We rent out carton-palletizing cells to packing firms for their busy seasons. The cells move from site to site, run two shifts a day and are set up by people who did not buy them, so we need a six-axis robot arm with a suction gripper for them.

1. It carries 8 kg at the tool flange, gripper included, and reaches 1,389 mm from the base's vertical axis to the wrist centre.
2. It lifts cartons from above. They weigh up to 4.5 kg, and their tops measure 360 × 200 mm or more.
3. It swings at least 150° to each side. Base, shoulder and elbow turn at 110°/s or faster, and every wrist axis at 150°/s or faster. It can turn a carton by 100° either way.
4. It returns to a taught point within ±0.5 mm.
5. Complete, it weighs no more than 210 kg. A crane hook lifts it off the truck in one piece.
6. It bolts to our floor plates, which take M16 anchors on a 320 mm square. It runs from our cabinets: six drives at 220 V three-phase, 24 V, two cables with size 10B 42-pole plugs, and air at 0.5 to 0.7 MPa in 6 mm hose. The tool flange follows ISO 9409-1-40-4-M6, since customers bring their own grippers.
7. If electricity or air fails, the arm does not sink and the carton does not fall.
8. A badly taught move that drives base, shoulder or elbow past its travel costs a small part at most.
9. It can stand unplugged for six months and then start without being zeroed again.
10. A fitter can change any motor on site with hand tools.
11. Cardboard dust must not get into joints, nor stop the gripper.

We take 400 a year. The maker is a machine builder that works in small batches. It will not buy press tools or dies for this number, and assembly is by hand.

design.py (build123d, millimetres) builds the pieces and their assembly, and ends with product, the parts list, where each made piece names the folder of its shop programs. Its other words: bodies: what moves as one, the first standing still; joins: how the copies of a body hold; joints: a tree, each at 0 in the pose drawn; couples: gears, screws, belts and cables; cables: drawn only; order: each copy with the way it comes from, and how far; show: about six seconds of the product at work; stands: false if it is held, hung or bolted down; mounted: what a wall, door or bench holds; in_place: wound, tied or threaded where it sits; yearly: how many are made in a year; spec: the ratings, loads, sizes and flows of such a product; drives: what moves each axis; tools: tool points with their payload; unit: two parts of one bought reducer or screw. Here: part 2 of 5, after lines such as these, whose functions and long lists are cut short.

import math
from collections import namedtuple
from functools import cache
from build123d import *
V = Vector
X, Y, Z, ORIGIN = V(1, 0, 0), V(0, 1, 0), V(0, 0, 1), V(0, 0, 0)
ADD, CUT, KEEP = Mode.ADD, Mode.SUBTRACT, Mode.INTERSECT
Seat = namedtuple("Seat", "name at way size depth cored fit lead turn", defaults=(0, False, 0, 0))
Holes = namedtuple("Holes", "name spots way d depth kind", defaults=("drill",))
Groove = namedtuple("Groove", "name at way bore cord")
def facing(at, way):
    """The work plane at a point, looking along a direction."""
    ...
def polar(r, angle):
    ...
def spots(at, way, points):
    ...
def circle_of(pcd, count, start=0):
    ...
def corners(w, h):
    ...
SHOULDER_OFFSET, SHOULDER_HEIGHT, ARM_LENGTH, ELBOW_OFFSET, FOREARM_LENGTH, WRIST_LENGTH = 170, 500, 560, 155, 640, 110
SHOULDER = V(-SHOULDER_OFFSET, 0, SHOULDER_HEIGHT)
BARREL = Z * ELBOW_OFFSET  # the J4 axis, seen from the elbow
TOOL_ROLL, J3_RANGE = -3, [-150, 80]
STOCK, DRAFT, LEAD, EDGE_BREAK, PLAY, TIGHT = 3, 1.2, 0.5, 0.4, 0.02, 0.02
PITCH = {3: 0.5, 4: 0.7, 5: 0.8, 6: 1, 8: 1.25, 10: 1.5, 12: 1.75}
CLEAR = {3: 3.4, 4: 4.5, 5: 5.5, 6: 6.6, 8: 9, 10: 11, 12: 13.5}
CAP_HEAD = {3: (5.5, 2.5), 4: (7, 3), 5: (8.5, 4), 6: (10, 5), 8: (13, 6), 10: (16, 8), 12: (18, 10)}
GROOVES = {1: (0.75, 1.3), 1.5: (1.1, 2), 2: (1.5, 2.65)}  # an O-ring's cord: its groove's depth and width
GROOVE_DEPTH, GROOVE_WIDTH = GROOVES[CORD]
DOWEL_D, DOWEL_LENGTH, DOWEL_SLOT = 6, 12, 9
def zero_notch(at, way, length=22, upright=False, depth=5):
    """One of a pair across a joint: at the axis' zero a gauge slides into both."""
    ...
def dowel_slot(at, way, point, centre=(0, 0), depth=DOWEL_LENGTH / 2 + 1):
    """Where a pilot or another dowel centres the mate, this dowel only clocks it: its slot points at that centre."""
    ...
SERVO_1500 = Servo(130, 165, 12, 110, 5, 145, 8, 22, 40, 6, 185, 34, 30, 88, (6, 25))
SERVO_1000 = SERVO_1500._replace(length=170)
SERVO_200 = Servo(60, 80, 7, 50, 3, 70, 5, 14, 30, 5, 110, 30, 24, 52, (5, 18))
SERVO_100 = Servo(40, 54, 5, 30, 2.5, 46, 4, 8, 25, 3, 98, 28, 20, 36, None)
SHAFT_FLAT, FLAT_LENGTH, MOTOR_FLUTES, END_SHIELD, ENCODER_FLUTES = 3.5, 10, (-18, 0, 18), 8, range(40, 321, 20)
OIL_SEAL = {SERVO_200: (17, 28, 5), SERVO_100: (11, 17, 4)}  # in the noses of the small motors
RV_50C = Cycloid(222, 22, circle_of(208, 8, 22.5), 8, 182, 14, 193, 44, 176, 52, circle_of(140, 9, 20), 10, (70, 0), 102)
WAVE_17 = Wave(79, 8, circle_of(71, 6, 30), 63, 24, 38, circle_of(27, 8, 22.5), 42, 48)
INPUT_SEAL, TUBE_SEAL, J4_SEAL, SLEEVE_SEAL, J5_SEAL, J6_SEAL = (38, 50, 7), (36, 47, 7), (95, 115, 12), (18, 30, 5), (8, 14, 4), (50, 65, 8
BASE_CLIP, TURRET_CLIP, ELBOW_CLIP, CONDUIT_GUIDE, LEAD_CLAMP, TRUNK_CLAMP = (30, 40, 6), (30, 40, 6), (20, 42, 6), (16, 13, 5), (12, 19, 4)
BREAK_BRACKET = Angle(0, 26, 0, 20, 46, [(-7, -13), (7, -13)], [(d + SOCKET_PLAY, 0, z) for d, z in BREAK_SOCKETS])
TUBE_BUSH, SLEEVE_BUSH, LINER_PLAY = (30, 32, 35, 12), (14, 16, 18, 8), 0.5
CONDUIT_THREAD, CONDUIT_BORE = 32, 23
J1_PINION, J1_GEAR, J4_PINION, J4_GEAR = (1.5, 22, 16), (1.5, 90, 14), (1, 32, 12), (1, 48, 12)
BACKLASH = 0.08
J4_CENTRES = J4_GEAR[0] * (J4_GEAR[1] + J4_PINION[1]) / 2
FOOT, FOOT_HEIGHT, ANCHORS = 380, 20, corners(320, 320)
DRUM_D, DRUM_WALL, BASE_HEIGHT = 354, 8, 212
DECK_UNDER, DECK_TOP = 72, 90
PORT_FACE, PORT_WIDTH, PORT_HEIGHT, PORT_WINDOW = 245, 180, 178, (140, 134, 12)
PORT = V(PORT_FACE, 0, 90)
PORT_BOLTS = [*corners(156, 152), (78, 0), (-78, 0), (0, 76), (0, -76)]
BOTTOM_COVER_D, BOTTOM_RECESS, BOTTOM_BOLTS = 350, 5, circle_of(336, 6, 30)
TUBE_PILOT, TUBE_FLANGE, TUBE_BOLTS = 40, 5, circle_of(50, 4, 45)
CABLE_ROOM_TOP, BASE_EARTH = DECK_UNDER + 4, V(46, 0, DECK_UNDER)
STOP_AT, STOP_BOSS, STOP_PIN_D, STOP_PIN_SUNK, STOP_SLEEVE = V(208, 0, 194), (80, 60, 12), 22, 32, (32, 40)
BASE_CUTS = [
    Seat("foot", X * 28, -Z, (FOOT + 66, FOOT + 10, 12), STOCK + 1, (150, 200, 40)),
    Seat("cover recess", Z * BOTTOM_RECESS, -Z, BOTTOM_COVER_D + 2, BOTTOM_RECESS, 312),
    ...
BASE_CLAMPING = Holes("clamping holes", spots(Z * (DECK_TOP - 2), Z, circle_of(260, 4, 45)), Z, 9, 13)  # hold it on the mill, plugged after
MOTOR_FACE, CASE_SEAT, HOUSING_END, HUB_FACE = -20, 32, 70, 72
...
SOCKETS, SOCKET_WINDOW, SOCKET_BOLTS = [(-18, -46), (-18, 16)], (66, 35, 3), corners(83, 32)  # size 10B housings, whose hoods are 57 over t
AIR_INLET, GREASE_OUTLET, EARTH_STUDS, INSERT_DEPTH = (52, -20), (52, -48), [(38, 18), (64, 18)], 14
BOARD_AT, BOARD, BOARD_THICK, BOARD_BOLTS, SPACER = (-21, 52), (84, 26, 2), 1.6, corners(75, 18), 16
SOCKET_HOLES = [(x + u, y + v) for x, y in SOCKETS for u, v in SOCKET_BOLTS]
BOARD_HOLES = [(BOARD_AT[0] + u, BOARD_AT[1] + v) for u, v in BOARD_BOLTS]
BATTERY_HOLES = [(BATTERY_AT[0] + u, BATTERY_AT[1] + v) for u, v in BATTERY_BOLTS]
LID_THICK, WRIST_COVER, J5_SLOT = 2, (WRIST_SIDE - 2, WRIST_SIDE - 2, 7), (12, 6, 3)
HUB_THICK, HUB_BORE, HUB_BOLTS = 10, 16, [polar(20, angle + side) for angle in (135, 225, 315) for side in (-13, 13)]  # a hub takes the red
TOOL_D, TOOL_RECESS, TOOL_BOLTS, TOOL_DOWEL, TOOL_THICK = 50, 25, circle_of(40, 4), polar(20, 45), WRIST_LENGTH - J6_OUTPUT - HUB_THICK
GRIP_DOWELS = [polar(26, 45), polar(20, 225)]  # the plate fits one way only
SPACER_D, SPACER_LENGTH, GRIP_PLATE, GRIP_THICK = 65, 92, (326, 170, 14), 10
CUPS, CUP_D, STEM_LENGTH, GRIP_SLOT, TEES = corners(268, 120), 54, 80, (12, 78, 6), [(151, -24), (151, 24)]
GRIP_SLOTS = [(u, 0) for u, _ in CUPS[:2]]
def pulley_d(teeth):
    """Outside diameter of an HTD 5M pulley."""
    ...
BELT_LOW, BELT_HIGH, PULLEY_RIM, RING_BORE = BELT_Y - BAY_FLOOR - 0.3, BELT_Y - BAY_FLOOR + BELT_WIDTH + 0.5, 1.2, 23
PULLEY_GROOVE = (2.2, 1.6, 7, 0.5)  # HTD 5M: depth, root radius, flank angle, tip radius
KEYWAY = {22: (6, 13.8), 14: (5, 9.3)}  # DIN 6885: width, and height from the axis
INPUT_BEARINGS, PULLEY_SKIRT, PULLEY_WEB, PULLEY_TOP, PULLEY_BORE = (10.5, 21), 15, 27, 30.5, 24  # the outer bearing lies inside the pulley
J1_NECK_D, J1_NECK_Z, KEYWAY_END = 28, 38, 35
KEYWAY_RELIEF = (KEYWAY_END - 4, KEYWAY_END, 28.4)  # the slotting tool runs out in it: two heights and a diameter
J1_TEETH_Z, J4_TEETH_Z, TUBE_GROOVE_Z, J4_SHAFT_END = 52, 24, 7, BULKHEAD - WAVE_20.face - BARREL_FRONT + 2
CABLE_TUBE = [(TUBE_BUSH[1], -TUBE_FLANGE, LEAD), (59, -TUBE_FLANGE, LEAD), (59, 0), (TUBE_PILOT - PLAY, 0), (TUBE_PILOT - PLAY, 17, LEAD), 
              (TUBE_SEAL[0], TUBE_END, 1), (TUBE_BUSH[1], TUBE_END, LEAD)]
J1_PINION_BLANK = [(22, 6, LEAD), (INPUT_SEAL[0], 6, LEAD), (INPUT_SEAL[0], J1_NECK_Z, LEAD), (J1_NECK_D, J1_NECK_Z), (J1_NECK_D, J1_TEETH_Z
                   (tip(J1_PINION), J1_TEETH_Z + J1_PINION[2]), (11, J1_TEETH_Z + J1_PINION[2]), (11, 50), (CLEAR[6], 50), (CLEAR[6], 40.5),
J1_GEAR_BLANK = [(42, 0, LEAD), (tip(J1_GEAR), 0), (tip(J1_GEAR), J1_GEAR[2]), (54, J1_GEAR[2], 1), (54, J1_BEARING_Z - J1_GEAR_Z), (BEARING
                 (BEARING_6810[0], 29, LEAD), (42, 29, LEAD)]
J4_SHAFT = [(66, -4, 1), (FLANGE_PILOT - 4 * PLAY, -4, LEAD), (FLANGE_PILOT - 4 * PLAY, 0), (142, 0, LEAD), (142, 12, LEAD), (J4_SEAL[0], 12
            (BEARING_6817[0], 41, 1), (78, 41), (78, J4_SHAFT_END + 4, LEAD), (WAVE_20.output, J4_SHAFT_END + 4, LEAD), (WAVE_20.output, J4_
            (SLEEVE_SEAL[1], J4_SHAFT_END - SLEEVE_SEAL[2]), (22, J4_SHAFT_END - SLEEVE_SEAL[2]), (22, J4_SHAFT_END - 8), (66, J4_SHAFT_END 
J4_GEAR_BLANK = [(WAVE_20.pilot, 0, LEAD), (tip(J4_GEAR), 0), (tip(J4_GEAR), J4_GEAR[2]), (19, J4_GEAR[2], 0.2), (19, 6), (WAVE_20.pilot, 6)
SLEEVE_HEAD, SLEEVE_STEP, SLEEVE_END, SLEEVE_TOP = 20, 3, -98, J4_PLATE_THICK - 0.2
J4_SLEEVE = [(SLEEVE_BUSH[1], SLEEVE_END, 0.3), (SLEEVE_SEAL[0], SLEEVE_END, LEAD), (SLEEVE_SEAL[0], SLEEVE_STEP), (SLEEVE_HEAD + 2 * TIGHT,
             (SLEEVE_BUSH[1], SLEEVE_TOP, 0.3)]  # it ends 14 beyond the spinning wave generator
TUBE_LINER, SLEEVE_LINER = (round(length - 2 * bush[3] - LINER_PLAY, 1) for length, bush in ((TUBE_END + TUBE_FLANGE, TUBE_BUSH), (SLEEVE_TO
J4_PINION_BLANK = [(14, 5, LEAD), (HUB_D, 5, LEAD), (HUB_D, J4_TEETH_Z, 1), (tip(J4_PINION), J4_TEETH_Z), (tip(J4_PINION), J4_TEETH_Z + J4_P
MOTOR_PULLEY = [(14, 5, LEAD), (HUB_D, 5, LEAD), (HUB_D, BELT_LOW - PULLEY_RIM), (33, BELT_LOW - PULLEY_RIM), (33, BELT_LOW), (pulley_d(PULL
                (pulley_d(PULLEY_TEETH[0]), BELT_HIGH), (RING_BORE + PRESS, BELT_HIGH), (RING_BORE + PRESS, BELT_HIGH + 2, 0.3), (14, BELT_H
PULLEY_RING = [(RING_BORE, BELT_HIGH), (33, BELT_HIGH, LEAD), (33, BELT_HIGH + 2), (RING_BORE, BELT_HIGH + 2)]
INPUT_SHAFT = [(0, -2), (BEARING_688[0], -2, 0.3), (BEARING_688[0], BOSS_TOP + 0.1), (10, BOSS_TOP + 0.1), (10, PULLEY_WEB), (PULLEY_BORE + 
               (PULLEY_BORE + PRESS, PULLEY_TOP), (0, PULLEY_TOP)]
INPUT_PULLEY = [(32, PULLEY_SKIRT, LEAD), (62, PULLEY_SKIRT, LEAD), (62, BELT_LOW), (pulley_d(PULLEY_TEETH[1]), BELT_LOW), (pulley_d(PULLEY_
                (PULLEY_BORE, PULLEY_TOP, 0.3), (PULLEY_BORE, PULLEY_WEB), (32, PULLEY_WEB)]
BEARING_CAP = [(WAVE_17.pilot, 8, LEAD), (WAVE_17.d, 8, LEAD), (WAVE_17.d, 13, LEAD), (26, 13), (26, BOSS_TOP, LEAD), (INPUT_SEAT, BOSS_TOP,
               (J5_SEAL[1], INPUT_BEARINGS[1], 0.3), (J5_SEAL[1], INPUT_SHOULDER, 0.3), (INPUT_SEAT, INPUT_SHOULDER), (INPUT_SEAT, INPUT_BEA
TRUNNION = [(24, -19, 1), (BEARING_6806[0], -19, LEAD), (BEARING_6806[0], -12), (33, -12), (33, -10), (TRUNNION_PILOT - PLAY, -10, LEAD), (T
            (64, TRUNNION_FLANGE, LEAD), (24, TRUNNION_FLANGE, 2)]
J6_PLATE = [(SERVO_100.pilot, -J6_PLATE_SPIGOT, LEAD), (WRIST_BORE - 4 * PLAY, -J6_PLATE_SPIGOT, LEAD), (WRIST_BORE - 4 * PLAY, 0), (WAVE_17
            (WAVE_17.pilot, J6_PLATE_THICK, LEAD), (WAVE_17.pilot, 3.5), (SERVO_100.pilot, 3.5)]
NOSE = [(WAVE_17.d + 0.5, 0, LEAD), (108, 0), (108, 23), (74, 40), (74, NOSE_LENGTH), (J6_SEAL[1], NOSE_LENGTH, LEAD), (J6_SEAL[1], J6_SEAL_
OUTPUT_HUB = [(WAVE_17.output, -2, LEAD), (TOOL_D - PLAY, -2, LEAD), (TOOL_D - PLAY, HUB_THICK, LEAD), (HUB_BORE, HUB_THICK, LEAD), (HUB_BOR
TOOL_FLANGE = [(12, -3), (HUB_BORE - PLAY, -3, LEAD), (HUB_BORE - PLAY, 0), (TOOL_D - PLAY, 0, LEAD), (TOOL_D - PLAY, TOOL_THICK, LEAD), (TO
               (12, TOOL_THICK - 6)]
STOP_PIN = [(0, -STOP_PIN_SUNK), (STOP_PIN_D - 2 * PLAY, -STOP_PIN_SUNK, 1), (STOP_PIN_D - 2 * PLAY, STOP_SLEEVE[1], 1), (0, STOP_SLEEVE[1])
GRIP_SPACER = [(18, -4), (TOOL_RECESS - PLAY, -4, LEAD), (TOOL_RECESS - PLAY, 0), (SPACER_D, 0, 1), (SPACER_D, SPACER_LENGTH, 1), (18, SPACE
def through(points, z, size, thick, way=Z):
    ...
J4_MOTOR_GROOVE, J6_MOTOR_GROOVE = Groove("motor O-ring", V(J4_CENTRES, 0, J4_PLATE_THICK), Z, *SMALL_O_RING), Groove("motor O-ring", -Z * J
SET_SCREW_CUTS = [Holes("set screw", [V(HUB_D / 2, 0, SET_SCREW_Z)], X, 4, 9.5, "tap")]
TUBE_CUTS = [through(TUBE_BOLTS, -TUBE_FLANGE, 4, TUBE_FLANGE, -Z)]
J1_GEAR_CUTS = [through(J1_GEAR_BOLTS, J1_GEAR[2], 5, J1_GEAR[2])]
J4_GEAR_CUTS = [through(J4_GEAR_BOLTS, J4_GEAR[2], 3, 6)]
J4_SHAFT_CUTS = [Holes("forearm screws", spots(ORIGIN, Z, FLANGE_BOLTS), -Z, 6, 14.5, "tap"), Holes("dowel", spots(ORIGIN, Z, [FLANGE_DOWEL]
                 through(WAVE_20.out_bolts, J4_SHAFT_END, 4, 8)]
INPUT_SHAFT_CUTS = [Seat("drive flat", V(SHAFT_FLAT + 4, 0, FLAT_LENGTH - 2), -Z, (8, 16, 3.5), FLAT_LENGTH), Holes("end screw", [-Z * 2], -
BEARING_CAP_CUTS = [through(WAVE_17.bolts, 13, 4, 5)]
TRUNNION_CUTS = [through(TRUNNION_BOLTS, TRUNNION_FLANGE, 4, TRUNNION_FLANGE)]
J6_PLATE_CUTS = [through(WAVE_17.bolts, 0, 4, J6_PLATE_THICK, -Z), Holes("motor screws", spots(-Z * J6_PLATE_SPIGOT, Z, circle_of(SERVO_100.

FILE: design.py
NOSE_CUTS = [*[Seat("counterbore", p, Z, 8, NOSE_LENGTH - NOSE_LUG - 6) for p in spots(Z * NOSE_LUG, Z, WRIST_BOLTS)], through(WRIST_BOLTS, NOSE_LUG, 4, NOSE_LUG),
             zero_notch(V(0, 33, NOSE_LENGTH), Z, 24, upright=True, depth=2)]  # the notch is underneath
HUB_CUTS = [*[Seat("counterbore", p, Z, 7.5, HUB_THICK / 2) for p in spots(Z * HUB_THICK / 2, Z, WAVE_17.out_bolts)], through(WAVE_17.out_bolts, HUB_THICK / 2, 4, HUB_THICK / 2),
            Holes("flange screws", spots(Z * HUB_THICK, Z, HUB_BOLTS), Z, 4, 6.5, "tap"), Holes("dowel", spots(Z * HUB_THICK, Z, [TOOL_DOWEL]), Z, DOWEL_D, HUB_THICK + 2.5, "ream"),
            zero_notch(V(0, 29, HUB_THICK), Z, 14, upright=True, depth=2)]  # it ends in front of the J6 seal
TOOL_CUTS = [*[Seat("counterbore", p, Z, 7.5, TOOL_THICK / 2) for p in spots(Z * TOOL_THICK / 2, Z, HUB_BOLTS)], through(HUB_BOLTS, TOOL_THICK / 2, 4, TOOL_THICK / 2),
             Holes("tool screws", spots(Z * TOOL_THICK, Z, TOOL_BOLTS), Z, 6, TOOL_THICK + 2, "tap"), Holes("dowels", spots(Z * TOOL_THICK, Z, [TOOL_DOWEL]), Z, DOWEL_D, TOOL_THICK + 0.5, "ream")]
SPACER_CUTS = [through(TOOL_BOLTS, 0, 6, SPACER_LENGTH / 2, -Z), dowel_slot(ORIGIN, -Z, (TOOL_DOWEL[0], -TOOL_DOWEL[1])), through(TOOL_BOLTS, SPACER_LENGTH, 6, SPACER_LENGTH / 2),
               Holes("plate dowel", spots(Z * SPACER_LENGTH, Z, GRIP_DOWELS[:1]), Z, DOWEL_D, 7, "ream"), dowel_slot(Z * SPACER_LENGTH, Z, GRIP_DOWELS[1])]
GRIP_CUTS = [through(TOOL_BOLTS, GRIP_THICK, 6, GRIP_THICK), Holes("distributors", spots(Z * GRIP_THICK, Z, TEES), Z, 5, GRIP_THICK + 2, "tap"),
             Holes("dowels", spots(ORIGIN, Z, GRIP_DOWELS), -Z, DOWEL_D, DOWEL_LENGTH / 2, "ream")]
STOP_CUTS = [through(STOP_BOLTS, STOP_BLOCK[2], 10, STOP_BLOCK[2])]
STRIKER_CUTS = [*[Seat("shoulder", V(side * (STRIKER_BLADE / 2 + 12), 0, STRIKER_FOOT), Z, (24, STRIKER[1] + 22, 10), STRIKER[2] - STRIKER_FOOT) for side in (-1, 1)],
                *[Seat("counterbore", p, Z, 14, STRIKER_FOOT / 2) for p in spots(Z * STRIKER_FOOT / 2, Z, STRIKER_BOLTS)], through(STRIKER_BOLTS, STRIKER_FOOT / 2, 8, STRIKER_FOOT / 2),
                Holes("buffer studs", [V(STRIKER_BLADE / 2, 0, BUFFER_HEIGHT)], X, BUFFER[2], STRIKER_BLADE + 2, "tap")]
REAR_STOP_CUTS = [through(REAR_STOP_BOLTS, REAR_STOP[2], 10, REAR_STOP[2]), Holes("pad screws", spots(V(0, REAR_STOP[1] / 2, J2_PADS[1].origin.X - J2_REAR_STOP.X), Y, PAD_BOLTS), Y, 5, 10, "tap")]
JACK_CUTS = [through(JACK_BOLTS, JACK_BLOCK[2], 4, JACK_BLOCK[2]), Holes("jack screw", [V(-JACK_BLOCK[0] / 2, 0, JACK_HEIGHT)], -X, 4, JACK_BLOCK[0] + 2, "tap")]
PORT_CUTS = [Holes("socket screws and earth", spots(Z * PORT_THICK, Z, SOCKET_HOLES + EARTH_STUDS), Z, 4, PORT_THICK + 2, "tap")]


def motor_plate_cuts(at, tap_depth):
    return [Seat("motor pilot", at - Z * (at.Z + 0.5), Z, SERVO_200.pilot, at.Z + 0.5, SERVO_200.pilot - 3, True, LEAD),
            Holes("motor screws", spots(at, Z, circle_of(SERVO_200.pcd, 4, 45)), Z, SERVO_200.screw, tap_depth, "tap")]


# The threads over the gear room are blind.
J4_PLATE_CUTS = [*motor_plate_cuts(J4_MOTOR_GROOVE.at, 7), J4_MOTOR_GROOVE, through(J4_PLATE_BOLTS, J4_PLATE_THICK, 4, J4_PLATE_THICK),
                 Seat("sleeve seat", Z * SLEEVE_STEP, Z, SLEEVE_HEAD, J4_PLATE_THICK - SLEEVE_STEP, SLEEVE_HEAD - 4, True, 0.3),
                 Seat("sleeve passage", -Z * 0.5, Z, SLEEVE_SEAL[0] + 0.5, J4_PLATE_THICK + 0.5, SLEEVE_HEAD - 4),
                 Holes("dowel", spots(Z * J4_PLATE_THICK, Z, J4_PLATE_DOWELS[:1]), Z, DOWEL_D, J4_PLATE_THICK + 0.5, "ream"),
                 dowel_slot(Z * J4_PLATE_THICK, Z, J4_PLATE_DOWELS[1], J4_PLATE_DOWELS[0], J4_PLATE_THICK + 0.5),
                 Holes("socket shelf", spots(Z * J4_PLATE_THICK, Z, SHELF.bolts), Z, 4, 8, "tap")]
J5_PLATE_CUTS = motor_plate_cuts(Z * J5_PLATE_THICK, J5_PLATE_THICK + 2)


# ================================================================ Features
def outline(size):
    """A circle, or a rectangle (width, height, corner radius)."""
    with BuildSketch() as sketch:
        if not isinstance(size, tuple):
            Circle(size / 2)
        elif not size[2]:
            Rectangle(*size[:2])
        elif size[2] >= min(size[:2]) / 2:
            SlotOverall(max(size[:2]), min(size[:2]), rotation=90 * (size[1] > size[0]))
        else:
            RectangleRounded(*size)
    return sketch.sketch.face()


def polygon(points, radius=0):
    face = Face(Wire.make_polygon(points))
    face = face if face.normal_at().Z > 0 else Face(Wire.make_polygon(points[::-1]))
    return face.fillet_2d(radius, face.vertices()) if radius else face


def oval(w, h, corner, crown=8):
    """A rectangle with crowned sides and large corner radii."""
    points = corners(w - 2 * crown, h - 2 * crown)
    with BuildSketch() as sketch:
        with BuildLine():
            for k, middle in enumerate([(0, h / 2), (-w / 2, 0), (0, -h / 2), (w / 2, 0)]):
                ThreePointArc(points[k], middle, points[(k + 1) % 4])
        make_face()
        fillet(sketch.vertices(), corner)
    return sketch.sketch.face()


def pad(at, way, shape, height, mode=ADD, draft=0):
    """Extrudes a face or an outline from a work plane."""
    face = shape if isinstance(shape, Face) else outline(shape)
    if draft and not isinstance(shape, (Face, tuple)):
        return spin([(0, 0), (shape, 0), (shape - 2 * height * math.tan(math.radians(draft)), height), (0, height)], at, way, mode)
    return extrude(facing(at, way) * face, height, dir=way, taper=draft, mode=mode)


def spin(profile, at=ORIGIN, way=Z, mode=ADD):
    """Revolves a section of (diameter, height) points."""
    plane = facing(at, way)
    return revolve(Face(Wire.make_polygon([plane.from_local_coords((d / 2, 0, z)) for d, z in chamfered(profile)])), Axis(at, way), mode=mode)


def chamfered(profile):
    """A section's points, with a chamfer at each corner that has a third size."""
    out = []
    for k, (d, z, *size) in enumerate(profile):
        for e, w, *_ in (profile[k - 1], profile[(k + 1) % len(profile)]) if size else ():
            share = size[0] / math.hypot((e - d) / 2, w - z)
            out.append((d + (e - d) * share, z + (w - z) * share))
        out += [] if size else [(d, z)]
    return out


def ring(bore, d, z0, z1):
    return [(bore, z0), (d, z0), (d, z1), (bore, z1)]


def bores(at, way, points, d, depth):
    """Plain holes into the face that looks along way."""
    with Locations(*[facing(p, way) for p in spots(at, way, points)]):
        Cylinder(d / 2, depth, align=(Align.CENTER, Align.CENTER, Align.MAX), mode=CUT)


def pilot_drill(holes):
    """Diameter and depth of the drill that goes ahead of a tap or reamer."""
    pitch = PITCH.get(holes.d, 1.5)
    return {"drill": (holes.d, holes.depth), "ream": (holes.d - 0.1, holes.depth + 1), "tap": (holes.d - pitch, holes.depth + 2 * pitch)}[holes.kind]


def machine(cuts):
    """Cuts a list of seats, grooves and holes into the piece."""
    seats, holes = [], []
    for cut in cuts:
        if isinstance(cut, Holes):
            d, depth = pilot_drill(cut)
            hole = spin([(0, 0), (cut.d, 0), *([(cut.d, -cut.depth), (d, -cut.depth), (d, -depth)] if cut.kind == "tap" else [(cut.d, -depth)]), (0, -depth)], mode=Mode.PRIVATE)
            holes += [facing(p, cut.way) * hole for p in cut.spots]
        elif isinstance(cut, Groove):
            (depth, width), middle = GROOVES[cut.cord], cut.bore + cut.cord
            seats.append(spin(ring(middle - width, middle + width, -depth, 0), cut.at, cut.way, Mode.PRIVATE))
        elif cut.lead:
            seats.append(spin([(0, 0), (cut.size, 0), (cut.size, cut.depth - cut.lead), (cut.size + 2 * cut.lead, cut.depth), (0, cut.depth)], cut.at, cut.way, Mode.PRIVATE))
        else:
            seats.append(pad(cut.at, cut.way, Rot(0, 0, cut.turn) * outline(cut.size), cut.depth, Mode.PRIVATE))
    for tools in filter(None, (seats, holes)):
        add(tools, mode=CUT)


def side_view(face, y0, y1, mode=ADD):
    """Extrudes a face drawn in (x, z) from y0 to y1."""
    return pad(Y * y1, -Y, face, y1 - y0, mode)


def parted(face, near, far):
    """Extrudes a face drawn in (x, z) to both sides of the parting plane y = 0, with draft."""
    extrude(Plane.XZ * face, -near, taper=DRAFT)
    add(extrude(Plane.XZ * face, far, taper=DRAFT, mode=Mode.PRIVATE).mirror(Plane.XZ))


def blend(part, radius):
    """Fillets the seam that the last feature made."""
    fillet(part.edges(Select.NEW), radius)


def edges_at(part, axis, value):
    return [e for e in part.edges() if all(abs((e @ t).dot(axis) - value) < 0.01 for t in (0, 0.3, 0.6, 1))]


# ================================================================ Castings
def cored(body, *rooms):
    with BuildPart() as casting:
        add(body)
        add(rooms, mode=CUT)
    return casting.part


def end_draft(at, way):
    """Slopes the stock on an end face to both sides of the parting plane y = 0."""
    for side in (Y, -Y):
        split(bisect_by=Plane(at + way * STOCK, z_dir=-way - side * math.tan(math.radians(DRAFT))))


@cache
def base_body():
    """The base without its cored rooms."""
    inside, lean = DRUM_D - 2 * DRUM_WALL, math.tan(math.radians(DRAFT))
    low, high = PORT_WIDTH / 2, PORT_WIDTH / 2 - lean * (PORT_HEIGHT + STOCK)
    port = polygon([(-low, -STOCK), (low, -STOCK), (high, PORT_HEIGHT), (-high, PORT_HEIGHT)])
    with BuildPart() as base:
        pad(-Z * STOCK, Z, DRUM_D, BASE_HEIGHT + 2 * STOCK, draft=DRAFT)
        pad(X * 130, X, port.fillet_2d(8, port.vertices().group_by(Axis.Y)[-1]), PORT_FACE + STOCK - 130)
        blend(base, 5)
        pad(-Z * STOCK, Z, (FOOT, FOOT, 24), FOOT_HEIGHT + STOCK, draft=DRAFT)
        blend(base, 4)
        pad(V(STOP_AT.X - 8, 0, PORT_HEIGHT - 2), Z, STOP_BOSS, STOP_AT.Z - PORT_HEIGHT, draft=2)
        pad(STOP_AT - Z * 3, Z, STOP_SLEEVE[0] + 12, STOCK + 3, draft=5)
        spin([(0, DECK_TOP + STOCK), (168, DECK_TOP + STOCK), (170, DECK_TOP + 9), (192, DECK_TOP + 9), (200, DECK_TOP - 2), (inside - 15, DECK_TOP - 2, 6),
              (inside - 9, BASE_HEIGHT + STOCK), (0, BASE_HEIGHT + STOCK)], mode=CUT)
    return base.part


def cable_room():
    with BuildPart() as room:
        spin([(0, -STOCK), (322, -STOCK), (318, CABLE_ROOM_TOP, 6), (180, CABLE_ROOM_TOP), (168, DECK_UNDER - STOCK), (0, DECK_UNDER - STOCK)])
    return room.part


def connector_room(print_length=20):
    with BuildPart() as core:
        pad(PORT - X * 105, X, PORT_WINDOW, 105 + print_length)
        pad(PORT - V(105, 0, 5), X, (PORT_WINDOW[0] + 16, PORT_WINDOW[1] + 10, 12), 89)
    return core.part


@cache
def base_casting():
    return cored(base_body(), cable_room(), connector_room())


def bowl(inset=0):
    """The turret's wall: round behind, flat on the near side, flaring forward under the shoulder."""
    with BuildPart() as wall:
        for z, front in BOWL:
            with BuildSketch(Plane.XY.offset(z)):
                with Locations(((front + BOWL_R) / 2, 0)):
                    Ellipse((BOWL_R - front) / 2 - inset, BOWL_R - inset - 1)
        loft()
        split(bisect_by=facing(Y * (BOWL_FLAT + inset), Y))
        fillet([e for e in edges_at(wall, Y, BOWL_FLAT + inset) if e.center().X < -100], 40 - inset)
    return wall.part


def turret_wall():
    with BuildPart() as far_wall:
        spin(ring(327, 344, BOWL[0][0], PEAKS[1].Z))
        side_view(polygon([(-76, 220), (-76, 334), (-30, 440), (96, 440), (96, 220)]), 20, 200, KEEP)
    with BuildPart() as wall:
        add(bowl())
        add(bowl(BOWL_WALL), mode=CUT)
        scoop = Edge.make_spline([V(p) for p in SCOOP])
        side_view(Face(Wire([scoop, *Wire.make_polygon([SCOOP[-1], (SCOOP[-1][0], SCOOP[0][1]), SCOOP[0]], close=False).edges()])), -200, 20, CUT)
        side_view(polygon([(-330, 334), (-60, 334), (-60, 220), (84, 220), (84, 480), (-330, 480)]), 20, 200, CUT)
        add(far_wall.part)
        side_view(polygon(WALL_TOP, 8), -200, 200, CUT)
        pad(-X * 300, X, polygon([(50, 470), (50, 392), (-20, 392), (-82, 372), (-140, 372), (-140, 470)], 20), 140, CUT)  # blunt lip
        pad(SIDE_PAD + Y * 24, -Y, SIDE_PAD_SIZE, 24 + STOCK, draft=4)
        blend(wall, 4)
    return wall.part


def pedestal():
    with BuildPart() as post:
        side_view(polygon(PEDESTAL), -14, HOUSING_END - 2)
        fillet([e for e in post.edges() if e.length > 200 and e.center().X < -150], 16)
    return post.part


def shoulder_lug():
    with BuildPart() as lug:
        spin([(0, -17), (150, -17), (LUG_D, -2), (LUG_D, HOUSING_END + STOCK), (0, HOUSING_END + STOCK)], SHOULDER, Y)
        fillet(edges_at(lug, Y, -2), 16)
        pad(SHOULDER + Y * 4, -Y, (139, 139, 22), 4 - MOTOR_FACE + STOCK)
        blend(lug, 5)
        pad(J2_GREASE + Y * 14, -Y, 22, 14 + STOCK)
        pad(SHOULDER - Z * 5, Z, polygon([(-60, -19), (-82, -19), (-103, -3), (-103, 16), (-60, 16)], 4), 10)  # rib
        side_view(Pos(SHOULDER.X, SHOULDER.Z) * Rot(0, 0, 90 + J2_STOP_ANGLES[0]) * polygon(FRONT_STOP, 2), PAD_Y - STOP_PAD[0] / 2 - 1, HOUSING_END - 1)
        pad(J2_REAR_STOP + V(REAR_LEDGE, -1, -12), -X, (REAR_STOP[0] - 2, REAR_STOP[1] + 12, 4), 44)
    return lug.part


@cache
def turret_casting():
    with BuildPart() as turret:
        add(pedestal())
        side_view(polygon([(-132, 238), (-60, 238), (-60, 460), (-150, 460), (-211, 422)], 8), -5, HOUSING_END - 11, CUT)
        add(shoulder_lug())
        for peak in PEAKS:
            spin([(0, -62), (6, -62), (29, -36), (29, STOCK + 2), (0, STOCK + 2)], peak)
        pad(PEAKS[1] - X * 8, X, polygon([(-42, -120), (4, -56), (4, -2), (-42, -2)]), 16)  # web to the far wall
        pad(-X * 115, X, polygon([(-10, 228), (-30, 228), (-30, 400), (-10, 428)]), 10)  # rib on the pedestal
        pad(V(*polar(TURRET_CLIP[1] + CLIP_POST[0] / 2, CLIP_ANGLE), FLOOR_TOP - 4), Z, Rot(0, 0, CLIP_ANGLE) * outline(CLIP_POST), CLIP_HEIGHT - FLOOR_TOP + 14)
        pad(V(152, 0, DISC_EDGE - 2), Z, (58, 104, 16), 72, draft=2)
        fillet(edges_at(turret, Z, DISC_EDGE + 70), 5)
        pad(V(142, 0, DISC_EDGE - 2), Z, (60, 86, 8), 64, CUT)
        spin([(0, FLOOR_UNDER), (330, FLOOR_UNDER), (336, DISC_UNDER), (DISC_D, DISC_UNDER), (DISC_D - 1, DISC_EDGE, 2), (DISC_D - 12, DISC_EDGE),
              (DISC_D - 14, DISC_TOP, 3), (326, DISC_TOP), (314, FLOOR_TOP - STOCK), (0, FLOOR_TOP - STOCK)])
        pad(V(-200, 0, DISC_UNDER), Z, (42, 24, 4), 17, draft=DRAFT)  # J1 stop dog
        pad(V(0, DISC_D / 2 - 3, DISC_UNDER), Z, (50, 12, 0), 12, draft=DRAFT)
        low = J1_CASE_SEAT - STOCK
        spin([(176, low), (200, low), (204, FLOOR_UNDER + 1), (172, FLOOR_UNDER + 1)])
        blend(turret, 5)
        for p in spots(Z * (FLOOR_UNDER + 1), Z, RV_50C.bolts):
            pad(p, -Z, 24, FLOOR_UNDER + 1 - low, draft=DRAFT)
        pad(Z * (FLOOR_UNDER + 1), -Z, 82, FLOOR_UNDER + 2 + STOCK - J1_BEARING_Z, draft=2)
        blend(turret, 5)
        pad(J1_MOTOR - Z * 12, -Z, 62, 61, draft=2)
        for p in J1_MOTOR_BOSSES:
            pad(p - Z * 12, -Z, 22, 12, draft=5)
        for p, d in ((Z * FLOOR_TOP, 64), (J1_MOTOR, 122), *((p, 22) for p in (J1_GREASE, *J1_MOTOR_BOSSES))):
            pad(p - Z * 4, Z, d, STOCK + 4)
        pad(TURRET_GLAND - Y * 3, Y, CONDUIT_THREAD + 16, STOCK + 3)
        add(turret_wall())
        fillet([e for e in edges_at(turret, Z, DISC_TOP) if e.geom_type == GeomType.BSPLINE and e.center().X < -100 and e.center().Y < 0], 3)
        spin([(0, 0), (144, 0, 6), (148, CASE_SEAT + STOCK), (177, CASE_SEAT + STOCK), (179, 80), (0, 80)], SHOULDER, Y, CUT)  # its chamfer keeps the motor's screw holes blind
    return turret.part


def arm_plan():
    with BuildSketch() as plan:
        for z, hub in zip((0, ARM_LENGTH), ARM_HUBS):
            with Locations((0, z)):
                Circle(hub / 2 - 2)
        Rectangle(ARM_WAIST, ARM_LENGTH, align=(Align.CENTER, Align.MIN))
        fillet([v for v in plan.vertices() if abs(abs(v.X) - ARM_WAIST / 2) < 0.01], ARM_BLEND)
    return plan.sketch.face()


def arm_pockets():
    """The channel between the arm's flanges, parted by two crosses of ribs."""
    width = ARM_WAIST - 2 * ARM_WALL - 4
    with BuildSketch() as pockets:
        with Locations((0, sum(ARM_POCKET) / 2)):
            Rectangle(width, ARM_POCKET[1] - ARM_POCKET[0])
        with Locations(*[(0, z) for z in ARM_CROSSES]):
            for side in (1, -1):
                Rectangle(2 * width, ARM_RIB, rotation=side * math.degrees(math.atan2(CROSS_HEIGHT, width)), mode=CUT)
        fillet(pockets.vertices(), 4)
    return pockets.sketch.faces()


@cache
def arm_casting():
    low = HUB_FACE - STOCK
    with BuildPart() as arm:
        add(extrude(Plane.XZ.offset(low) * arm_plan(), ARM_BACK + 10 - low, taper=DRAFT, mode=Mode.PRIVATE).mirror(Plane.XZ))
        side = polygon(ARM_SIDE)
        pad(-X * 120, X, side.fillet_2d(120, [v for v in side.vertices() if -100 < v.Y < 600]), 240, KEEP)
        back = [e for f in arm.faces() if f.normal_at().Y > 0.5 for e in f.edges()]
        fillet([e for e in back if sum(e.is_same(other) for other in back) == 1], 9)
        for at, rv, hub, seat, recess in ARM_ENDS:
            spin([(0, low), (hub, low), (hub - 2, seat + 2), (hub - 10, seat + 7), (0, seat + 7)], at, Y)
            spin([(0, seat + STOCK), (recess - 4, seat + STOCK), (recess + 2, ARM_BACK + 5), (0, ARM_BACK + 5)], at, Y, CUT)
            pad(at + Y * low, Y, rv.carrier - 2 * STOCK, CARRIER_FACE - HUB_FACE, CUT, 3)
        pad(STOP_BOSS_AT - Y * STOCK, Y, (*STOP_BOSS_SIZE, 12), 58, draft=DRAFT)
        pad(J3_STRIKER.position + Y * 12, -Y, Rot(0, 0, STRIKER_TURN) * outline((STRIKER[0] + 22, STRIKER[1] + 8, 5)), 12 + STRIKER_SUNK, draft=DRAFT)
        for pocket in arm_pockets():
            add(extrude(Plane.XZ.offset(102) * pocket, ARM_BACK - ARM_WALL - 102, dir=-Y, taper=1.5, mode=Mode.PRIVATE).mirror(Plane.XZ), mode=CUT)
        fillet([e for e in edges_at(arm, Y, ARM_BACK - ARM_WALL) if abs(e.center().X) < ARM_WAIST / 2 - ARM_WALL], 2)
        for p in CLAMP_SEATS:
            pad(p - Y * 3, Y, (68, 24, 6), STOCK + 3, draft=5)
    return arm.part

def j3_boss(section, angle):
    """A buffer lies flat on it at this angle of J3."""
    with BuildPart() as boss:
        pad(Y * J3_BOSS_TOP, -Y, Rot(0, 0, STRIKER_TURN - angle) * polygon(section, 3), J3_BOSS_TOP - 20, draft=-DRAFT)
        if angle > 0:
            split(bisect_by=Plane((0, J3_BOSS_TOP, 48), z_dir=(0, -1, -0.6)))
            pad(V(GUSSET_HOLE.X, CHANNEL_FLOOR, GUSSET_HOLE.Z + 40), Y, (CHANNEL_WIDTH, CHANNEL_WIDTH + 80, CHANNEL_WIDTH / 2), 50, CUT, -DRAFT)
    return boss.part


@cache
def elbow_body():
    """The elbow housing without its cored barrel room."""
    with BuildPart() as elbow:
        spin([(0, BARREL_FRONT - 2 * STOCK), (BARREL_D, BARREL_FRONT - 2 * STOCK), (BARREL_D, 16), (116, 40), (0, 40)], BARREL, X)
        fillet(edges_at(elbow, X, 16), 20)
        pad(BARREL, X, oval(*TAIL), TAIL_END + 2 * STOCK)
        end_draft(X * BARREL_FRONT, -X)
        end_draft(X * TAIL_END, X)
        pad(BARREL, -X, oval(*TAIL), 8, draft=30)
        parted(polygon([(-BLOCK / 2, -BLOCK / 2), (BLOCK / 2, -BLOCK / 2), (BLOCK / 2, 70), (42, 86), (42, 118), (-BLOCK / 2, 118)], 8), MOTOR_FACE + 2, BLOCK_FAR)
        parted(polygon(GUSSET), GUSSET_HOLE.Y, GUSSET_HOLE.Y + GUSSET_THICK)
        parted(Pos(0, J3_GREASE.Z + 5) * outline((28, 16, 3)), -14, 22)
        pad(Y * (MOTOR_FACE + 3), -Y, (134, 134, 14), STOCK + 3, draft=3)
        blend(elbow, 3)
        spin([(0, 14), (BLOCK - 4, 14), (J3_HOUSING_D, 22), (J3_HOUSING_D - 2, HOUSING_END + STOCK), (0, HOUSING_END + STOCK)], ORIGIN, Y)
        add([j3_boss(REAR_BOSS, J3_RANGE[0] - J3_OVERRUN), j3_boss(FRONT_BOSS, J3_RANGE[1] + J3_OVERRUN)])
        for p in spots(POST_TOP + Z * STOCK, Z, POST_GRID):
            spin([(0, 0), (16, 0), (19, -46), (0, -46)], p)
            blend(elbow, 4)
        pad(BARREL + V(BARREL_FRONT + 20, -78, 0), -Y, (16, 18, 3), 7, draft=5)  # zeroing pad
        spin([(0, 0), (114, 0), (118, CASE_SEAT + STOCK), (139, CASE_SEAT + STOCK), (141, J3_BOSS_TOP + 1), (0, J3_BOSS_TOP + 1)], ORIGIN, Y, CUT)
    return elbow.part


def elbow_core(print_length=50):
    room, front = BARREL_D - 2 * BARREL_WALL, BARREL_FRONT - print_length
    with BuildPart() as core:
        spin([(0, front), (103, front), (103, -160), (room, -150, 4), (room, BULKHEAD - 14, 8), (66, BULKHEAD - 14), (66, BULKHEAD + STOCK), (84, BULKHEAD + STOCK),
              (J4_ROOM - 2 * STOCK, BULKHEAD + 12), (136, BULKHEAD + 12, 4), (136, 2, 4), (J4_ROOM - 2 * STOCK, 5), (J4_ROOM - 2 * STOCK, TAIL_END), (0, TAIL_END)], BARREL, X)
        pad(BARREL + V(-8, J4_CENTRES, 0), X, 42, 40)
        pad(BARREL + X * (J4_PLATE_SEAT + STOCK), X, (J4_PLATE[0] - 6, J4_PLATE[1] - 6, J4_PLATE[2] - 3), TAIL_END - J4_PLATE_SEAT + print_length)
    return core.part


@cache
def elbow_casting():
    return cored(elbow_body(), elbow_core())


def cap_form(inset=0):
    """The rear cap: a tapering oval drum with a rounded end."""
    with BuildPart() as form:
        pad(-Z * STOCK, Z, oval(CAP[0] - 2 * inset, CAP[1] - 2 * inset, CAP[2] - inset), CAP_LENGTH + STOCK - inset, draft=CAP_TAPER)
        fillet(edges_at(form, Z, CAP_LENGTH - inset), CAP_EDGE - inset)
    return form.part


def cap_room():
    with BuildPart() as room:
        add(cap_form(CAP_WALL))
        for p in CAP_FLUTES:
            pad(p - Z * STOCK, Z, (26, 46, 12), CAP_LENGTH + STOCK, CUT, DRAFT / 2)
        pad(V(CAP_GROMMET.X, TONGUE_GROOVE.at.Y + TONGUE_BACK - CAP_PAD[1] / 2, -STOCK), Z, CAP_PAD, CAP_LENGTH + STOCK, CUT, DRAFT / 2)  # the tongue groove's inner lip
    return room.part


@cache
def cap_body():
    with BuildPart() as cap:
        add(cap_form())
        pad(V(CAP_GROMMET.X, CAP_GROMMET.Y + 6, -STOCK), Z, CAP_PAD, CAP_GROMMET.Z + 20, draft=DRAFT)
        for p in CAP_FLUTES:
            pad(p + Z * (CAP_LENGTH + 2), -Z, (15, 35, 7), CAP_LENGTH + 2 - CAP_LUG, CUT, DRAFT)
    return cap.part


@cache
def cap_casting():
    return cored(cap_body(), cap_room())


@cache
def forearm_body():
    """The forearm without its cored room and fork."""
    front = FLANGE_BACK - FLANGE_THICK
    with BuildPart() as forearm:
        parted(Pos(BAY_MID) * outline((FOREARM_SPAN + FOREARM_HEIGHT, FOREARM_HEIGHT, FOREARM_HEIGHT / 2)), -FOREARM_SIDE - STOCK, FOREARM_SIDE + STOCK)
        spin([(0, FOREARM_SPAN), (NECK_D, FOREARM_SPAN), (NECK_D, front - 9), (NECK_D + 3, front - 3), (NECK_D + 12, front), (BARREL_D, front, 2),
              (BARREL_D, FLANGE_BACK + 2 * STOCK), (0, FLANGE_BACK + 2 * STOCK)], ORIGIN, X)
        blend(forearm, 5)
        end_draft(X * FLANGE_BACK, X)
        pad(-Z * 5, Z, polygon([(front - 56, -58), (front + 1, -72), (front + 1, 72), (front - 56, 58)]), 10)
        for way in (-Y, Y):
            pad(BAY_MID + way * (FOREARM_SIDE + STOCK), -way, (BAY[0] - 6, BAY[1] - 6, BAY[2] - 3), FOREARM_SIDE - BAY_FLOOR, CUT, 2)
    return forearm.part


def forearm_cores(print_length=40):
    with BuildPart() as room:
        side_view(Pos(228, 0) * outline((238, 90, 24)), -FORK_GAP / 2, FORK_GAP / 2)
        spin([(0, 320), (84, 320), (84, FLANGE_BACK - 30), (60, FLANGE_BACK - 16), (60, FLANGE_BACK + print_length), (0, FLANGE_BACK + print_length)], ORIGIN, X)
        pad(X * BELT_CENTRES, -Y, (94, 70, 8), FOREARM_SIDE + print_length, draft=DRAFT)
        pad(X * 232, Y, (200, 72, 20), FOREARM_SIDE + print_length, draft=DRAFT)
    with BuildPart() as fork:
        pad(V(FORK_ROOT - 100, 0, -80), Z, (200, FORK_GAP, 10), 160)
    return room.part, fork.part


@cache
def forearm_casting():
    return cored(forearm_body(), *forearm_cores())


def cover_form(rows):
    """A long bevelled lid, through rows of (height, width)."""
    with BuildPart() as form:
        for (z0, w0), (z1, w1) in zip(rows, rows[1:]):
            pad(Z * z0, Z, (FOREARM_SPAN + w0, w0, w0 / 2), z1 - z0, draft=math.degrees(math.atan2((w0 - w1) / 2, z1 - z0)))
        fillet(edges_at(form, Z, rows[-1][0]), 4)
    return form.part


def cover_body():
    return cover_form([(-STOCK, FOREARM_HEIGHT - 2), (COVER_SKIRT, FOREARM_HEIGHT - 3), (COVER_HEIGHT, COVER_FLAT)])


def cover_room():
    return cover_form([(-STOCK, BAY_HEIGHT - 1), (COVER_SKIRT, BAY_HEIGHT - 2), (COVER_HEIGHT - COVER_WALL, COVER_FLAT - 4)])


@cache
def cover_casting():
    return cored(cover_body(), cover_room())


@cache
def wrist_body():
    length = WRIST_FRONT + WRIST_BACK + 4 * STOCK
    half, less = WRIST_SIDE / 2, WRIST_SIDE / 2 * math.tan(math.radians(DRAFT))
    section = polygon([(half, -half), (half, half), (0, half + less), (-half, half), (-half, -half), (0, -half - less)])
    with BuildPart() as wrist:
        pad(-X * (WRIST_FRONT + 2 * STOCK), X, section.fillet_2d(WRIST_CORNER, [v for v in section.vertices() if abs(v.X) > 1]), length)
        end_draft(-X * WRIST_FRONT, -X)
        end_draft(X * WRIST_BACK, X)
    return wrist.part


def wrist_core(print_length=30):
    with BuildPart() as core:
        pad(V(14 - WRIST_FRONT, 4, 0), X, (54, 62, 14), WRIST_FRONT + WRIST_BACK - 14 + print_length)
        pad(X * (14 - WRIST_FRONT), -X, WRIST_BORE - 2 * STOCK, 14 + print_length)
    return core.part


@cache
def wrist_casting():
    return cored(wrist_body(), wrist_core())


def machined(casting, cuts):
    with BuildPart() as piece:
        add(casting)
        machine(cuts)
    return piece.part


def make_base():
    return machined(base_casting(), [BASE_CLAMPING, *BASE_CUTS])


def make_turret():
    way = next(cut for cut in TURRET_CUTS if cut.name == "grease way")
    with BuildPart() as turret:
        add(turret_casting())
        machine(TURRET_CUTS)
        spin([(0, way.depth), (way.d, way.depth), (0, way.depth + 0.3 * way.d)], J2_GREASE, Y, CUT)  # the drill's point, open to the reducer's pilot
    return turret.part


def make_lower_arm():
    return machined(arm_casting(), [ARM_CLAMPING, *ARM_CUTS])


def make_elbow_housing():
    return machined(elbow_casting(), ELBOW_CUTS)


def make_rear_cap():
    return machined(cap_casting(), [*CAP_CUTS, TONGUE_GROOVE])


def make_forearm():
    return machined(forearm_casting(), FOREARM_CUTS)


def make_side_cover():
    return machined(cover_casting(), COVER_CUTS)


def make_wrist_housing():
    return machined(wrist_casting(), WRIST_CUTS)


# ================================================================ Turned and milled pieces
def turned(section, cuts=()):
    with BuildPart() as piece:
        spin(section)
        machine(cuts)
    return piece.part


def cut_teeth(gear, z):
    """Involute tooth gaps, 20 degrees, with a tooth on +x."""
    module, teeth, width = gear
    pitch, pressure = module * teeth / 2, math.radians(20)
    base, root, top = pitch * math.cos(pressure), pitch - 1.25 * module, pitch + 1.2 * module

    def flank(r, side):
        roll = math.acos(min(base / r, 1))
        half = math.pi / (2 * teeth) + BACKLASH / (2 * pitch) + math.tan(roll) - roll - math.tan(pressure) + pressure
        return polar(r, 180 / teeth + side * math.degrees(half))

    start = max(base, root + 0.1)
    with BuildSketch() as gap:
        with BuildLine():
            for side in (1, -1):
                ThreePointArc(flank(start, side), flank(pitch, side), flank(top, side))
            Polyline(flank(start, 1), flank(root, 1), flank(root, -1), flank(start, -1))
            Line(flank(top, 1), flank(top, -1))
        make_face()
    extrude([Location((0, 0, z), 360 * k / teeth) * gap.sketch.face() for k in range(teeth)], width, dir=Z, mode=CUT)


def cut_keyway(shaft, z0, z1):
    width, height = KEYWAY[shaft]
    pad(V(height / 2, 0, z0), Z, (height, width, 0), z1 - z0, CUT)


def groove_flank(teeth, inset=0):
    """Half a belt groove on +x: the centres of its root and tip arcs, and where root arc, flank and tip arc end."""
    depth, root, flare, rounding = PULLEY_GROOVE
    rim, outward, across = pulley_d(teeth) / 2, V(polar(1, flare)), V(polar(1, 90 + flare))
    centre = X * (rim - depth + root)
    start = centre + across * (root + rounding)
    crest = start + outward * (math.sqrt((rim - rounding) ** 2 - start.dot(across) ** 2) - start.dot(outward))
    return centre, crest, centre + across * (root - inset), crest - across * (rounding + inset), crest + crest.normalized() * (rounding + inset)


def cut_belt_grooves(teeth, top):
    _, root, _, rounding = PULLEY_GROOVE
    centre, _, low, high, rim = groove_flank(teeth)
    with BuildSketch() as groove:
        with BuildLine():
            RadiusArc(centre - X * root, low, root)
            Line(low, high)
            RadiusArc(high, rim, -rounding)
            Polyline(rim, rim + X, (rim.X + 1, 0))
            mirror(about=Plane.XZ)
        make_face()
    extrude([Location((0, 0, BELT_LOW), 360 * k / teeth) * groove.sketch.face() for k in range(teeth)], top - BELT_LOW, dir=Z, mode=CUT)


def seal_groove(d, z):
    spin(ring(d - 2 * GROOVE_DEPTH, d + 1, z - GROOVE_WIDTH / 2, z + GROOVE_WIDTH / 2), mode=CUT)


def face_groove(d, z):
    spin(ring(d - GROOVE_WIDTH, d + GROOVE_WIDTH, z - GROOVE_DEPTH, z), mode=CUT)


def make_cable_tube():
    with BuildPart() as tube:
        spin(CABLE_TUBE)
        seal_groove(TUBE_PILOT, TUBE_GROOVE_Z)
        machine(TUBE_CUTS)
    return tube.part


def make_j1_pinion():
    with BuildPart() as pinion:
        spin(J1_PINION_BLANK)
        spin(ring(0, KEYWAY_RELIEF[2], *KEYWAY_RELIEF[:2]), mode=CUT)
        cut_keyway(SERVO_1000.shaft, SERVO_1000.collar, KEYWAY_END)
        cut_teeth(J1_PINION, J1_TEETH_Z)
    return pinion.part


def make_j1_centre_gear():
    with BuildPart() as gear:
        spin(J1_GEAR_BLANK)
        machine(J1_GEAR_CUTS)
        cut_teeth(J1_GEAR, 0)
    return gear.part


def make_j4_shaft():
    return turned(J4_SHAFT, J4_SHAFT_CUTS)


def make_j4_gear():
    with BuildPart() as gear:
        spin(J4_GEAR_BLANK)
        machine(J4_GEAR_CUTS)
        cut_teeth(J4_GEAR, 0)
    return gear.part


def make_j4_pinion():
    with BuildPart() as pinion:
        spin(J4_PINION_BLANK)
        cut_keyway(SERVO_200.shaft, 0, 40)
        machine(SET_SCREW_CUTS)
        cut_teeth(J4_PINION, J4_TEETH_Z)
    return pinion.part


def make_j4_sleeve():
    return turned(J4_SLEEVE)


def make_tube_liner():
    return turned(ring(*TUBE_BUSH[:2], 0, TUBE_LINER))


def make_sleeve_liner():
    return turned(ring(*SLEEVE_BUSH[:2], 0, SLEEVE_LINER))


def make_motor_pulley():
    with BuildPart() as pulley:
        spin(MOTOR_PULLEY)
        cut_keyway(SERVO_200.shaft, 0, 40)
        machine(SET_SCREW_CUTS)
        cut_belt_grooves(PULLEY_TEETH[0], BELT_HIGH)
    return pulley.part


def make_pulley_ring():
    return turned(PULLEY_RING)


def make_input_shaft():
    return turned(INPUT_SHAFT, INPUT_SHAFT_CUTS)


def make_input_pulley():
    with BuildPart() as pulley:
        spin(INPUT_PULLEY)
        cut_belt_grooves(PULLEY_TEETH[1], PULLEY_TOP)
    return pulley.part


def make_bearing_cap():
    return turned(BEARING_CAP, BEARING_CAP_CUTS)


def make_trunnion():
    return turned(TRUNNION, TRUNNION_CUTS)


def make_j6_motor_plate():
    return turned(J6_PLATE, J6_PLATE_CUTS)


def make_wrist_nose():
    with BuildPart() as nose:
        spin(NOSE)
        pad(ORIGIN, Z, (WRIST_SIDE, WRIST_SIDE, 0), NOSE_LENGTH, KEEP)
        machine(NOSE_CUTS)
    return nose.part


def make_output_hub():
    return turned(OUTPUT_HUB, HUB_CUTS)


def make_tool_flange():
    return turned(TOOL_FLANGE, TOOL_CUTS)


def make_gripper_spacer():
    return turned(GRIP_SPACER, SPACER_CUTS)


def make_stop_pin():
    return turned(STOP_PIN)


def block(size, cuts):
    with BuildPart() as piece:
        Box(*size, align=(Align.CENTER, Align.CENTER, Align.MIN))
        machine(cuts)
    return piece.part


def make_stop_block():
    return block(STOP_BLOCK, STOP_CUTS)


def make_striker():
    return block(STRIKER, STRIKER_CUTS)


def make_rear_stop():
    return block(REAR_STOP, REAR_STOP_CUTS)


def make_tension_block():
    return block(JACK_BLOCK, JACK_CUTS)


# ================================================================ Sheet pieces
def blank(size, *openings):
    """A flat outline with openings, each a size and its places."""
    with BuildSketch() as flat:
        add(outline(size))
        for opening, points in openings:
            face = opening if isinstance(opening, Face) else outline(opening)
            with Locations(*points):
                add(face, mode=CUT)
    return flat.sketch.face()


def plate(flat, thickness, cuts=()):
    with BuildPart() as piece:
        extrude(flat, thickness, dir=Z)
        machine(cuts)
    return piece.part


def connector_plate_blank():
    return blank(PORT_PLATE, (CLEAR[4], PORT_BOLTS), (SOCKET_WINDOW, SOCKETS), (12.5, [AIR_INLET, GREASE_OUTLET]), (CLEAR[3], BOARD_HOLES + BATTERY_HOLES))


def make_connector_plate():
    return plate(connector_plate_blank(), PORT_THICK, PORT_CUTS)


def gasket_blank():
    return blank(PORT_PLATE, (CLEAR[4], PORT_BOLTS), (PORT_WINDOW, [(0, 0)]))


def make_connector_gasket():
    return plate(gasket_blank(), GASKET)


def tongue_blank():
    with BuildSketch() as flat:
        Rectangle(TONGUE_WIDTH, CAP_GROMMET.Z, align=(Align.CENTER, Align.MIN))
        with Locations((0, CAP_GROMMET.Z)):
            Circle(TONGUE_WIDTH / 2)
        for d, height in TONGUE_HOLES:
            with Locations((0, height)):
                Circle(d / 2, mode=CUT)
                Rectangle(TONGUE_WIDTH, 0.6, align=(Align.MIN, Align.CENTER), mode=CUT)
    return flat.sketch.face()


def make_harness_grommet():
    return plate(tongue_blank(), TONGUE_THICK)


def bottom_cover_blank():
    return blank(BOTTOM_COVER_D, (CLEAR[4], BOTTOM_BOLTS))


def make_bottom_cover():
    return plate(bottom_cover_blank(), SHEET)


def wrist_cover_blank():
    return blank(WRIST_COVER, (CLEAR[4], WRIST_BOLTS))


def make_wrist_cover():
    return plate(wrist_cover_blank(), LID_THICK)


def in_j4_seat(*openings):
    return blank((J4_PLATE[0] - 0.6, J4_PLATE[1] - 0.6, J4_PLATE[2]), *openings)


def j4_gasket_blank():
    return in_j4_seat((J4_ROOM + 1, [(0, 0)]), (SERVO_200.pilot + 1, [(J4_CENTRES, 0)]), (CLEAR[4], J4_PLATE_BOLTS), (CLEAR[DOWEL_D], J4_PLATE_DOWELS))


def make_j4_gasket():
    return plate(j4_gasket_blank(), J4_GASKET)

def j4_plate_blank():
    return in_j4_seat((J4_PLATE_CUTS[0].cored, [(J4_CENTRES, 0)]), (SLEEVE_HEAD - 4, [(0, 0)]))


def make_j4_motor_plate():
    return plate(j4_plate_blank(), J4_PLATE_THICK, J4_PLATE_CUTS)


def bent(angle):
    with BuildSketch() as section:
        with Locations((angle.top - angle.foot - 5, angle.length)):
            RectangleRounded(2 * (angle.foot + 5), 2 * angle.length, BEND + SHEET)
            RectangleRounded(2 * (angle.foot + 5 - SHEET), 2 * (angle.length - SHEET), BEND, mode=CUT)
        with Locations((angle.top, 0)):
            Rectangle(angle.foot, angle.length, align=(Align.MAX, Align.MIN), mode=KEEP)
    with BuildPart() as piece:
        pad(X * (angle.x - angle.width / 2), X, section.sketch.face(), angle.width)
        bores(Z * SHEET, Z, angle.bolts, CLEAR[4], SHEET)
        for d, x, z in angle.holes:
            bores(Y * (angle.top - SHEET), -Y, [(x, z)], d, SHEET)
    return piece.part


def make_socket_shelf():
    return bent(SHELF)


def make_break_bracket():
    return bent(BREAK_BRACKET)


def make_zero_plate():
    return plate(outline(ZERO_PLATE), ZERO_PLATE_THICK)


def j5_plate_blank():
    return blank(J5_PLATE, (J5_PLATE_CUTS[0].cored, [(0, 0)]), (J5_SLOT, J5_PLATE_BOLTS))


def make_j5_motor_plate():
    return plate(j5_plate_blank(), J5_PLATE_THICK, J5_PLATE_CUTS)


def gripper_plate_blank():
    return blank(GRIP_PLATE, (CLEAR[10], CUPS), (GRIP_SLOT, GRIP_SLOTS))


def make_gripper_plate():
    with BuildPart() as piece:
        extrude(gripper_plate_blank(), GRIP_THICK, dir=Z)
        chamfer([e for z in (0, GRIP_THICK) for e in edges_at(piece, Z, z) if not e.is_closed], EDGE_BREAK)
        machine(GRIP_CUTS)
    return piece.part


def lid_blank():
    return blank((*BOX[:2], 2), (CLEAR[4], LID_BOLTS), (4, [LID_EARTH]))


def make_box_lid():
    return plate(lid_blank(), SHEET)


BOX_FLOOR_HOLES = [(CLEAR[6], BOX_FEET), (CLEAR[4], UNIT_HOLES + BOX_EARTHS), (CONDUIT_THREAD + 0.5, [BOX_CONDUIT]), (20.5, BOX_GLANDS), (12.5, [BOX_EXHAUST])]
BOX_FAR_HOLES = [(BOX_CONDUIT[0], TRUNK_CLAMP_Z), *((BOX_GLANDS[0][0] + u, BOX_BRACKET_Z - v) for u, v in BREAK_BRACKET.bolts)]
BOX_FRONT_HOLES = [(20.5, [TOOL_GLAND]), (8, [SENSOR_HOLE])]


def make_valve_box():
    (length, width, height), outer = BOX, BEND + SHEET
    with BuildSketch() as sides:
        add(Pos(0, height) * outline((width, 2 * height, outer)))
        add(Pos(0, height) * outline((width - 2 * SHEET, 2 * (height - SHEET), BEND)), mode=CUT)
        add(outline((2 * width, 2 * height, 0)), mode=KEEP)
    with BuildSketch() as ends:
        add(Pos(0, height / 2) * outline((length, height, outer)))
        add(Pos(0, height / 2) * outline((length - 2 * SHEET, height - 2 * SHEET, BEND)), mode=CUT)
        add(Pos(0, height) * outline((length - 2 * BOX_LIP, 10, 0)), mode=CUT)
    end_width = width - 2 * (SHEET + BOX_GAP)
    with BuildPart() as box:
        pad(-X * length / 2, X, sides.sketch.face(), length)
        for end in (-X, X):
            pad(end * length / 2, Z, (2 * outer, end_width, 0), SHEET, CUT)
        side_view(ends.sketch.face(), -end_width / 2, end_width / 2)
        for p in spots(ORIGIN, Z, corners(length, width)):
            pad(p, Z, (2 * BOX_RELIEF, 2 * BOX_RELIEF, 0), BOX_RELIEF, CUT)  # bend reliefs
        for d, points in BOX_FLOOR_HOLES:
            bores(Z * SHEET, Z, points, d, SHEET)
        for d, points in BOX_FRONT_HOLES:
            bores(X * (SHEET - length / 2), X, points, d, SHEET)
        bores(Y * (width / 2 - SHEET), -Y, BOX_FAR_HOLES, CLEAR[4], SHEET)
        bores(Z * height, Z, LID_BOLTS, CLINCH_HOLE, SHEET)
    return box.part


def make_battery_board():
    return plate(blank(BOARD, (3.2, BOARD_BOLTS)), BOARD_THICK)


# ================================================================ Bought: servo motors, flange face at z = 0, shaft along +z
def stator_end(m):
    return m.brake + m.encoder - m.length


def hexagon(across):
    return polygon(circle_of(across / math.cos(math.pi / 6), 6))


def power_socket(m):
    """Where the power plug seats; on frame 60 the top of its own flat plug, on frame 40 that of its lead's outlet."""
    return V(m.frame / 2 + 1, 0, stator_end(m) + 20) if m.frame > 100 else V(m.frame / 2 + 7, m.frame / 10, 34 - m.length)


def encoder_socket(m):
    return V(m.cap / 2 + 2, 0, m.encoder / 2 - m.length) if m.frame > 100 else V(m.frame / 2 + 7, -m.frame / 10, 12 - m.length)


def make_stator(m):
    end, journal, room = stator_end(m), m.shaft + 3.06, 0.56 * m.frame
    waist = m.pcd - CAP_HEAD[m.screw][0] - 1
    with BuildSketch() as flange:
        Rectangle(m.frame, m.frame)
        Circle(m.corner / 2, mode=KEEP)
    with BuildSketch() as body:
        Rectangle(m.frame - 2, m.frame - 2)
        Rectangle(waist, waist, rotation=45, mode=KEEP)
        fillet(body.vertices(), m.frame / 8)
    with BuildSketch() as seam:
        Circle(m.corner / 2)
        add(body.sketch.face().scale(0.985), mode=CUT)
    with BuildPart() as stator:
        pad(ORIGIN, -Z, flange.sketch.face(), m.flange)
        pad(ORIGIN, -Z, body.sketch.face(), -end)
        spin([(0, 0), (m.pilot - PLAY, 0), (m.pilot - PLAY, m.spigot, LEAD), (0, m.spigot)])
        spin([(0, end), (journal, end), (journal, end + 5), (room, end + 5), (room, -m.flange), (journal, -m.flange), (journal, m.spigot), (0, m.spigot)], mode=CUT)
        bores(ORIGIN, Z, circle_of(m.pcd, 4, 45), CLEAR[m.screw], m.flange)
        if m.frame > 100:
            face_groove(m.pilot + 6, 0)
            flutes = [Pos(Z * end) * Rot(0, 0, 90 * k) * Pos(m.frame / 2 - 1, v) * outline((3, 3, 0)) for k in range(4) for v in MOTOR_FLUTES]
            extrude(flutes, -end - m.flange - END_SHIELD, dir=Z, mode=CUT)
            for z in (end + END_SHIELD, -m.flange - END_SHIELD):
                pad(Z * z, Z, seam.sketch.face(), 1, CUT)
            pad(power_socket(m), -X, (32, 32, 4), 4)
            pad(power_socket(m), X, 23, 10)
        else:
            bores(Z * m.spigot, Z, [(0, 0)], *OIL_SEAL[m][1:])
    return stator.part


def make_rotor(m):
    end, journal, core = stator_end(m), m.shaft + 3, 0.56 * m.frame - 1
    disc, code = end - m.brake / 2, 8 - m.length
    with BuildPart() as rotor:
        spin([(0, code), (m.cap / 2, code), (m.cap / 2, code + 1), (journal, code + 1), (journal, disc - 2), (core, disc - 2), (core, disc + 2), (journal, disc + 2), (journal, end + 5.05),
              (core, end + 5.05), (core, -m.flange - 0.05), (journal, -m.flange - 0.05), (journal, m.collar), (m.shaft - 0.01, m.collar), (m.shaft - 0.01, m.reach, LEAD), (0, m.reach)])
        if m.key:
            pad(key_seat(m), X, Rot(0, 0, 90) * outline((m.key[1], m.key[0], m.key[0] / 2)), m.key[0], CUT)
        else:
            pad(V(SHAFT_FLAT + 2, 0, m.reach), -Z, (4, 8, 0), FLAT_LENGTH, CUT)
        if m in END_SCREW:
            bores(Z * m.reach, Z, [(0, 0)], END_SCREW[m], 2.5 * END_SCREW[m])
    return rotor.part


END_SCREW = {SERVO_1500: 6, SERVO_1000: 6, SERVO_100: 3}
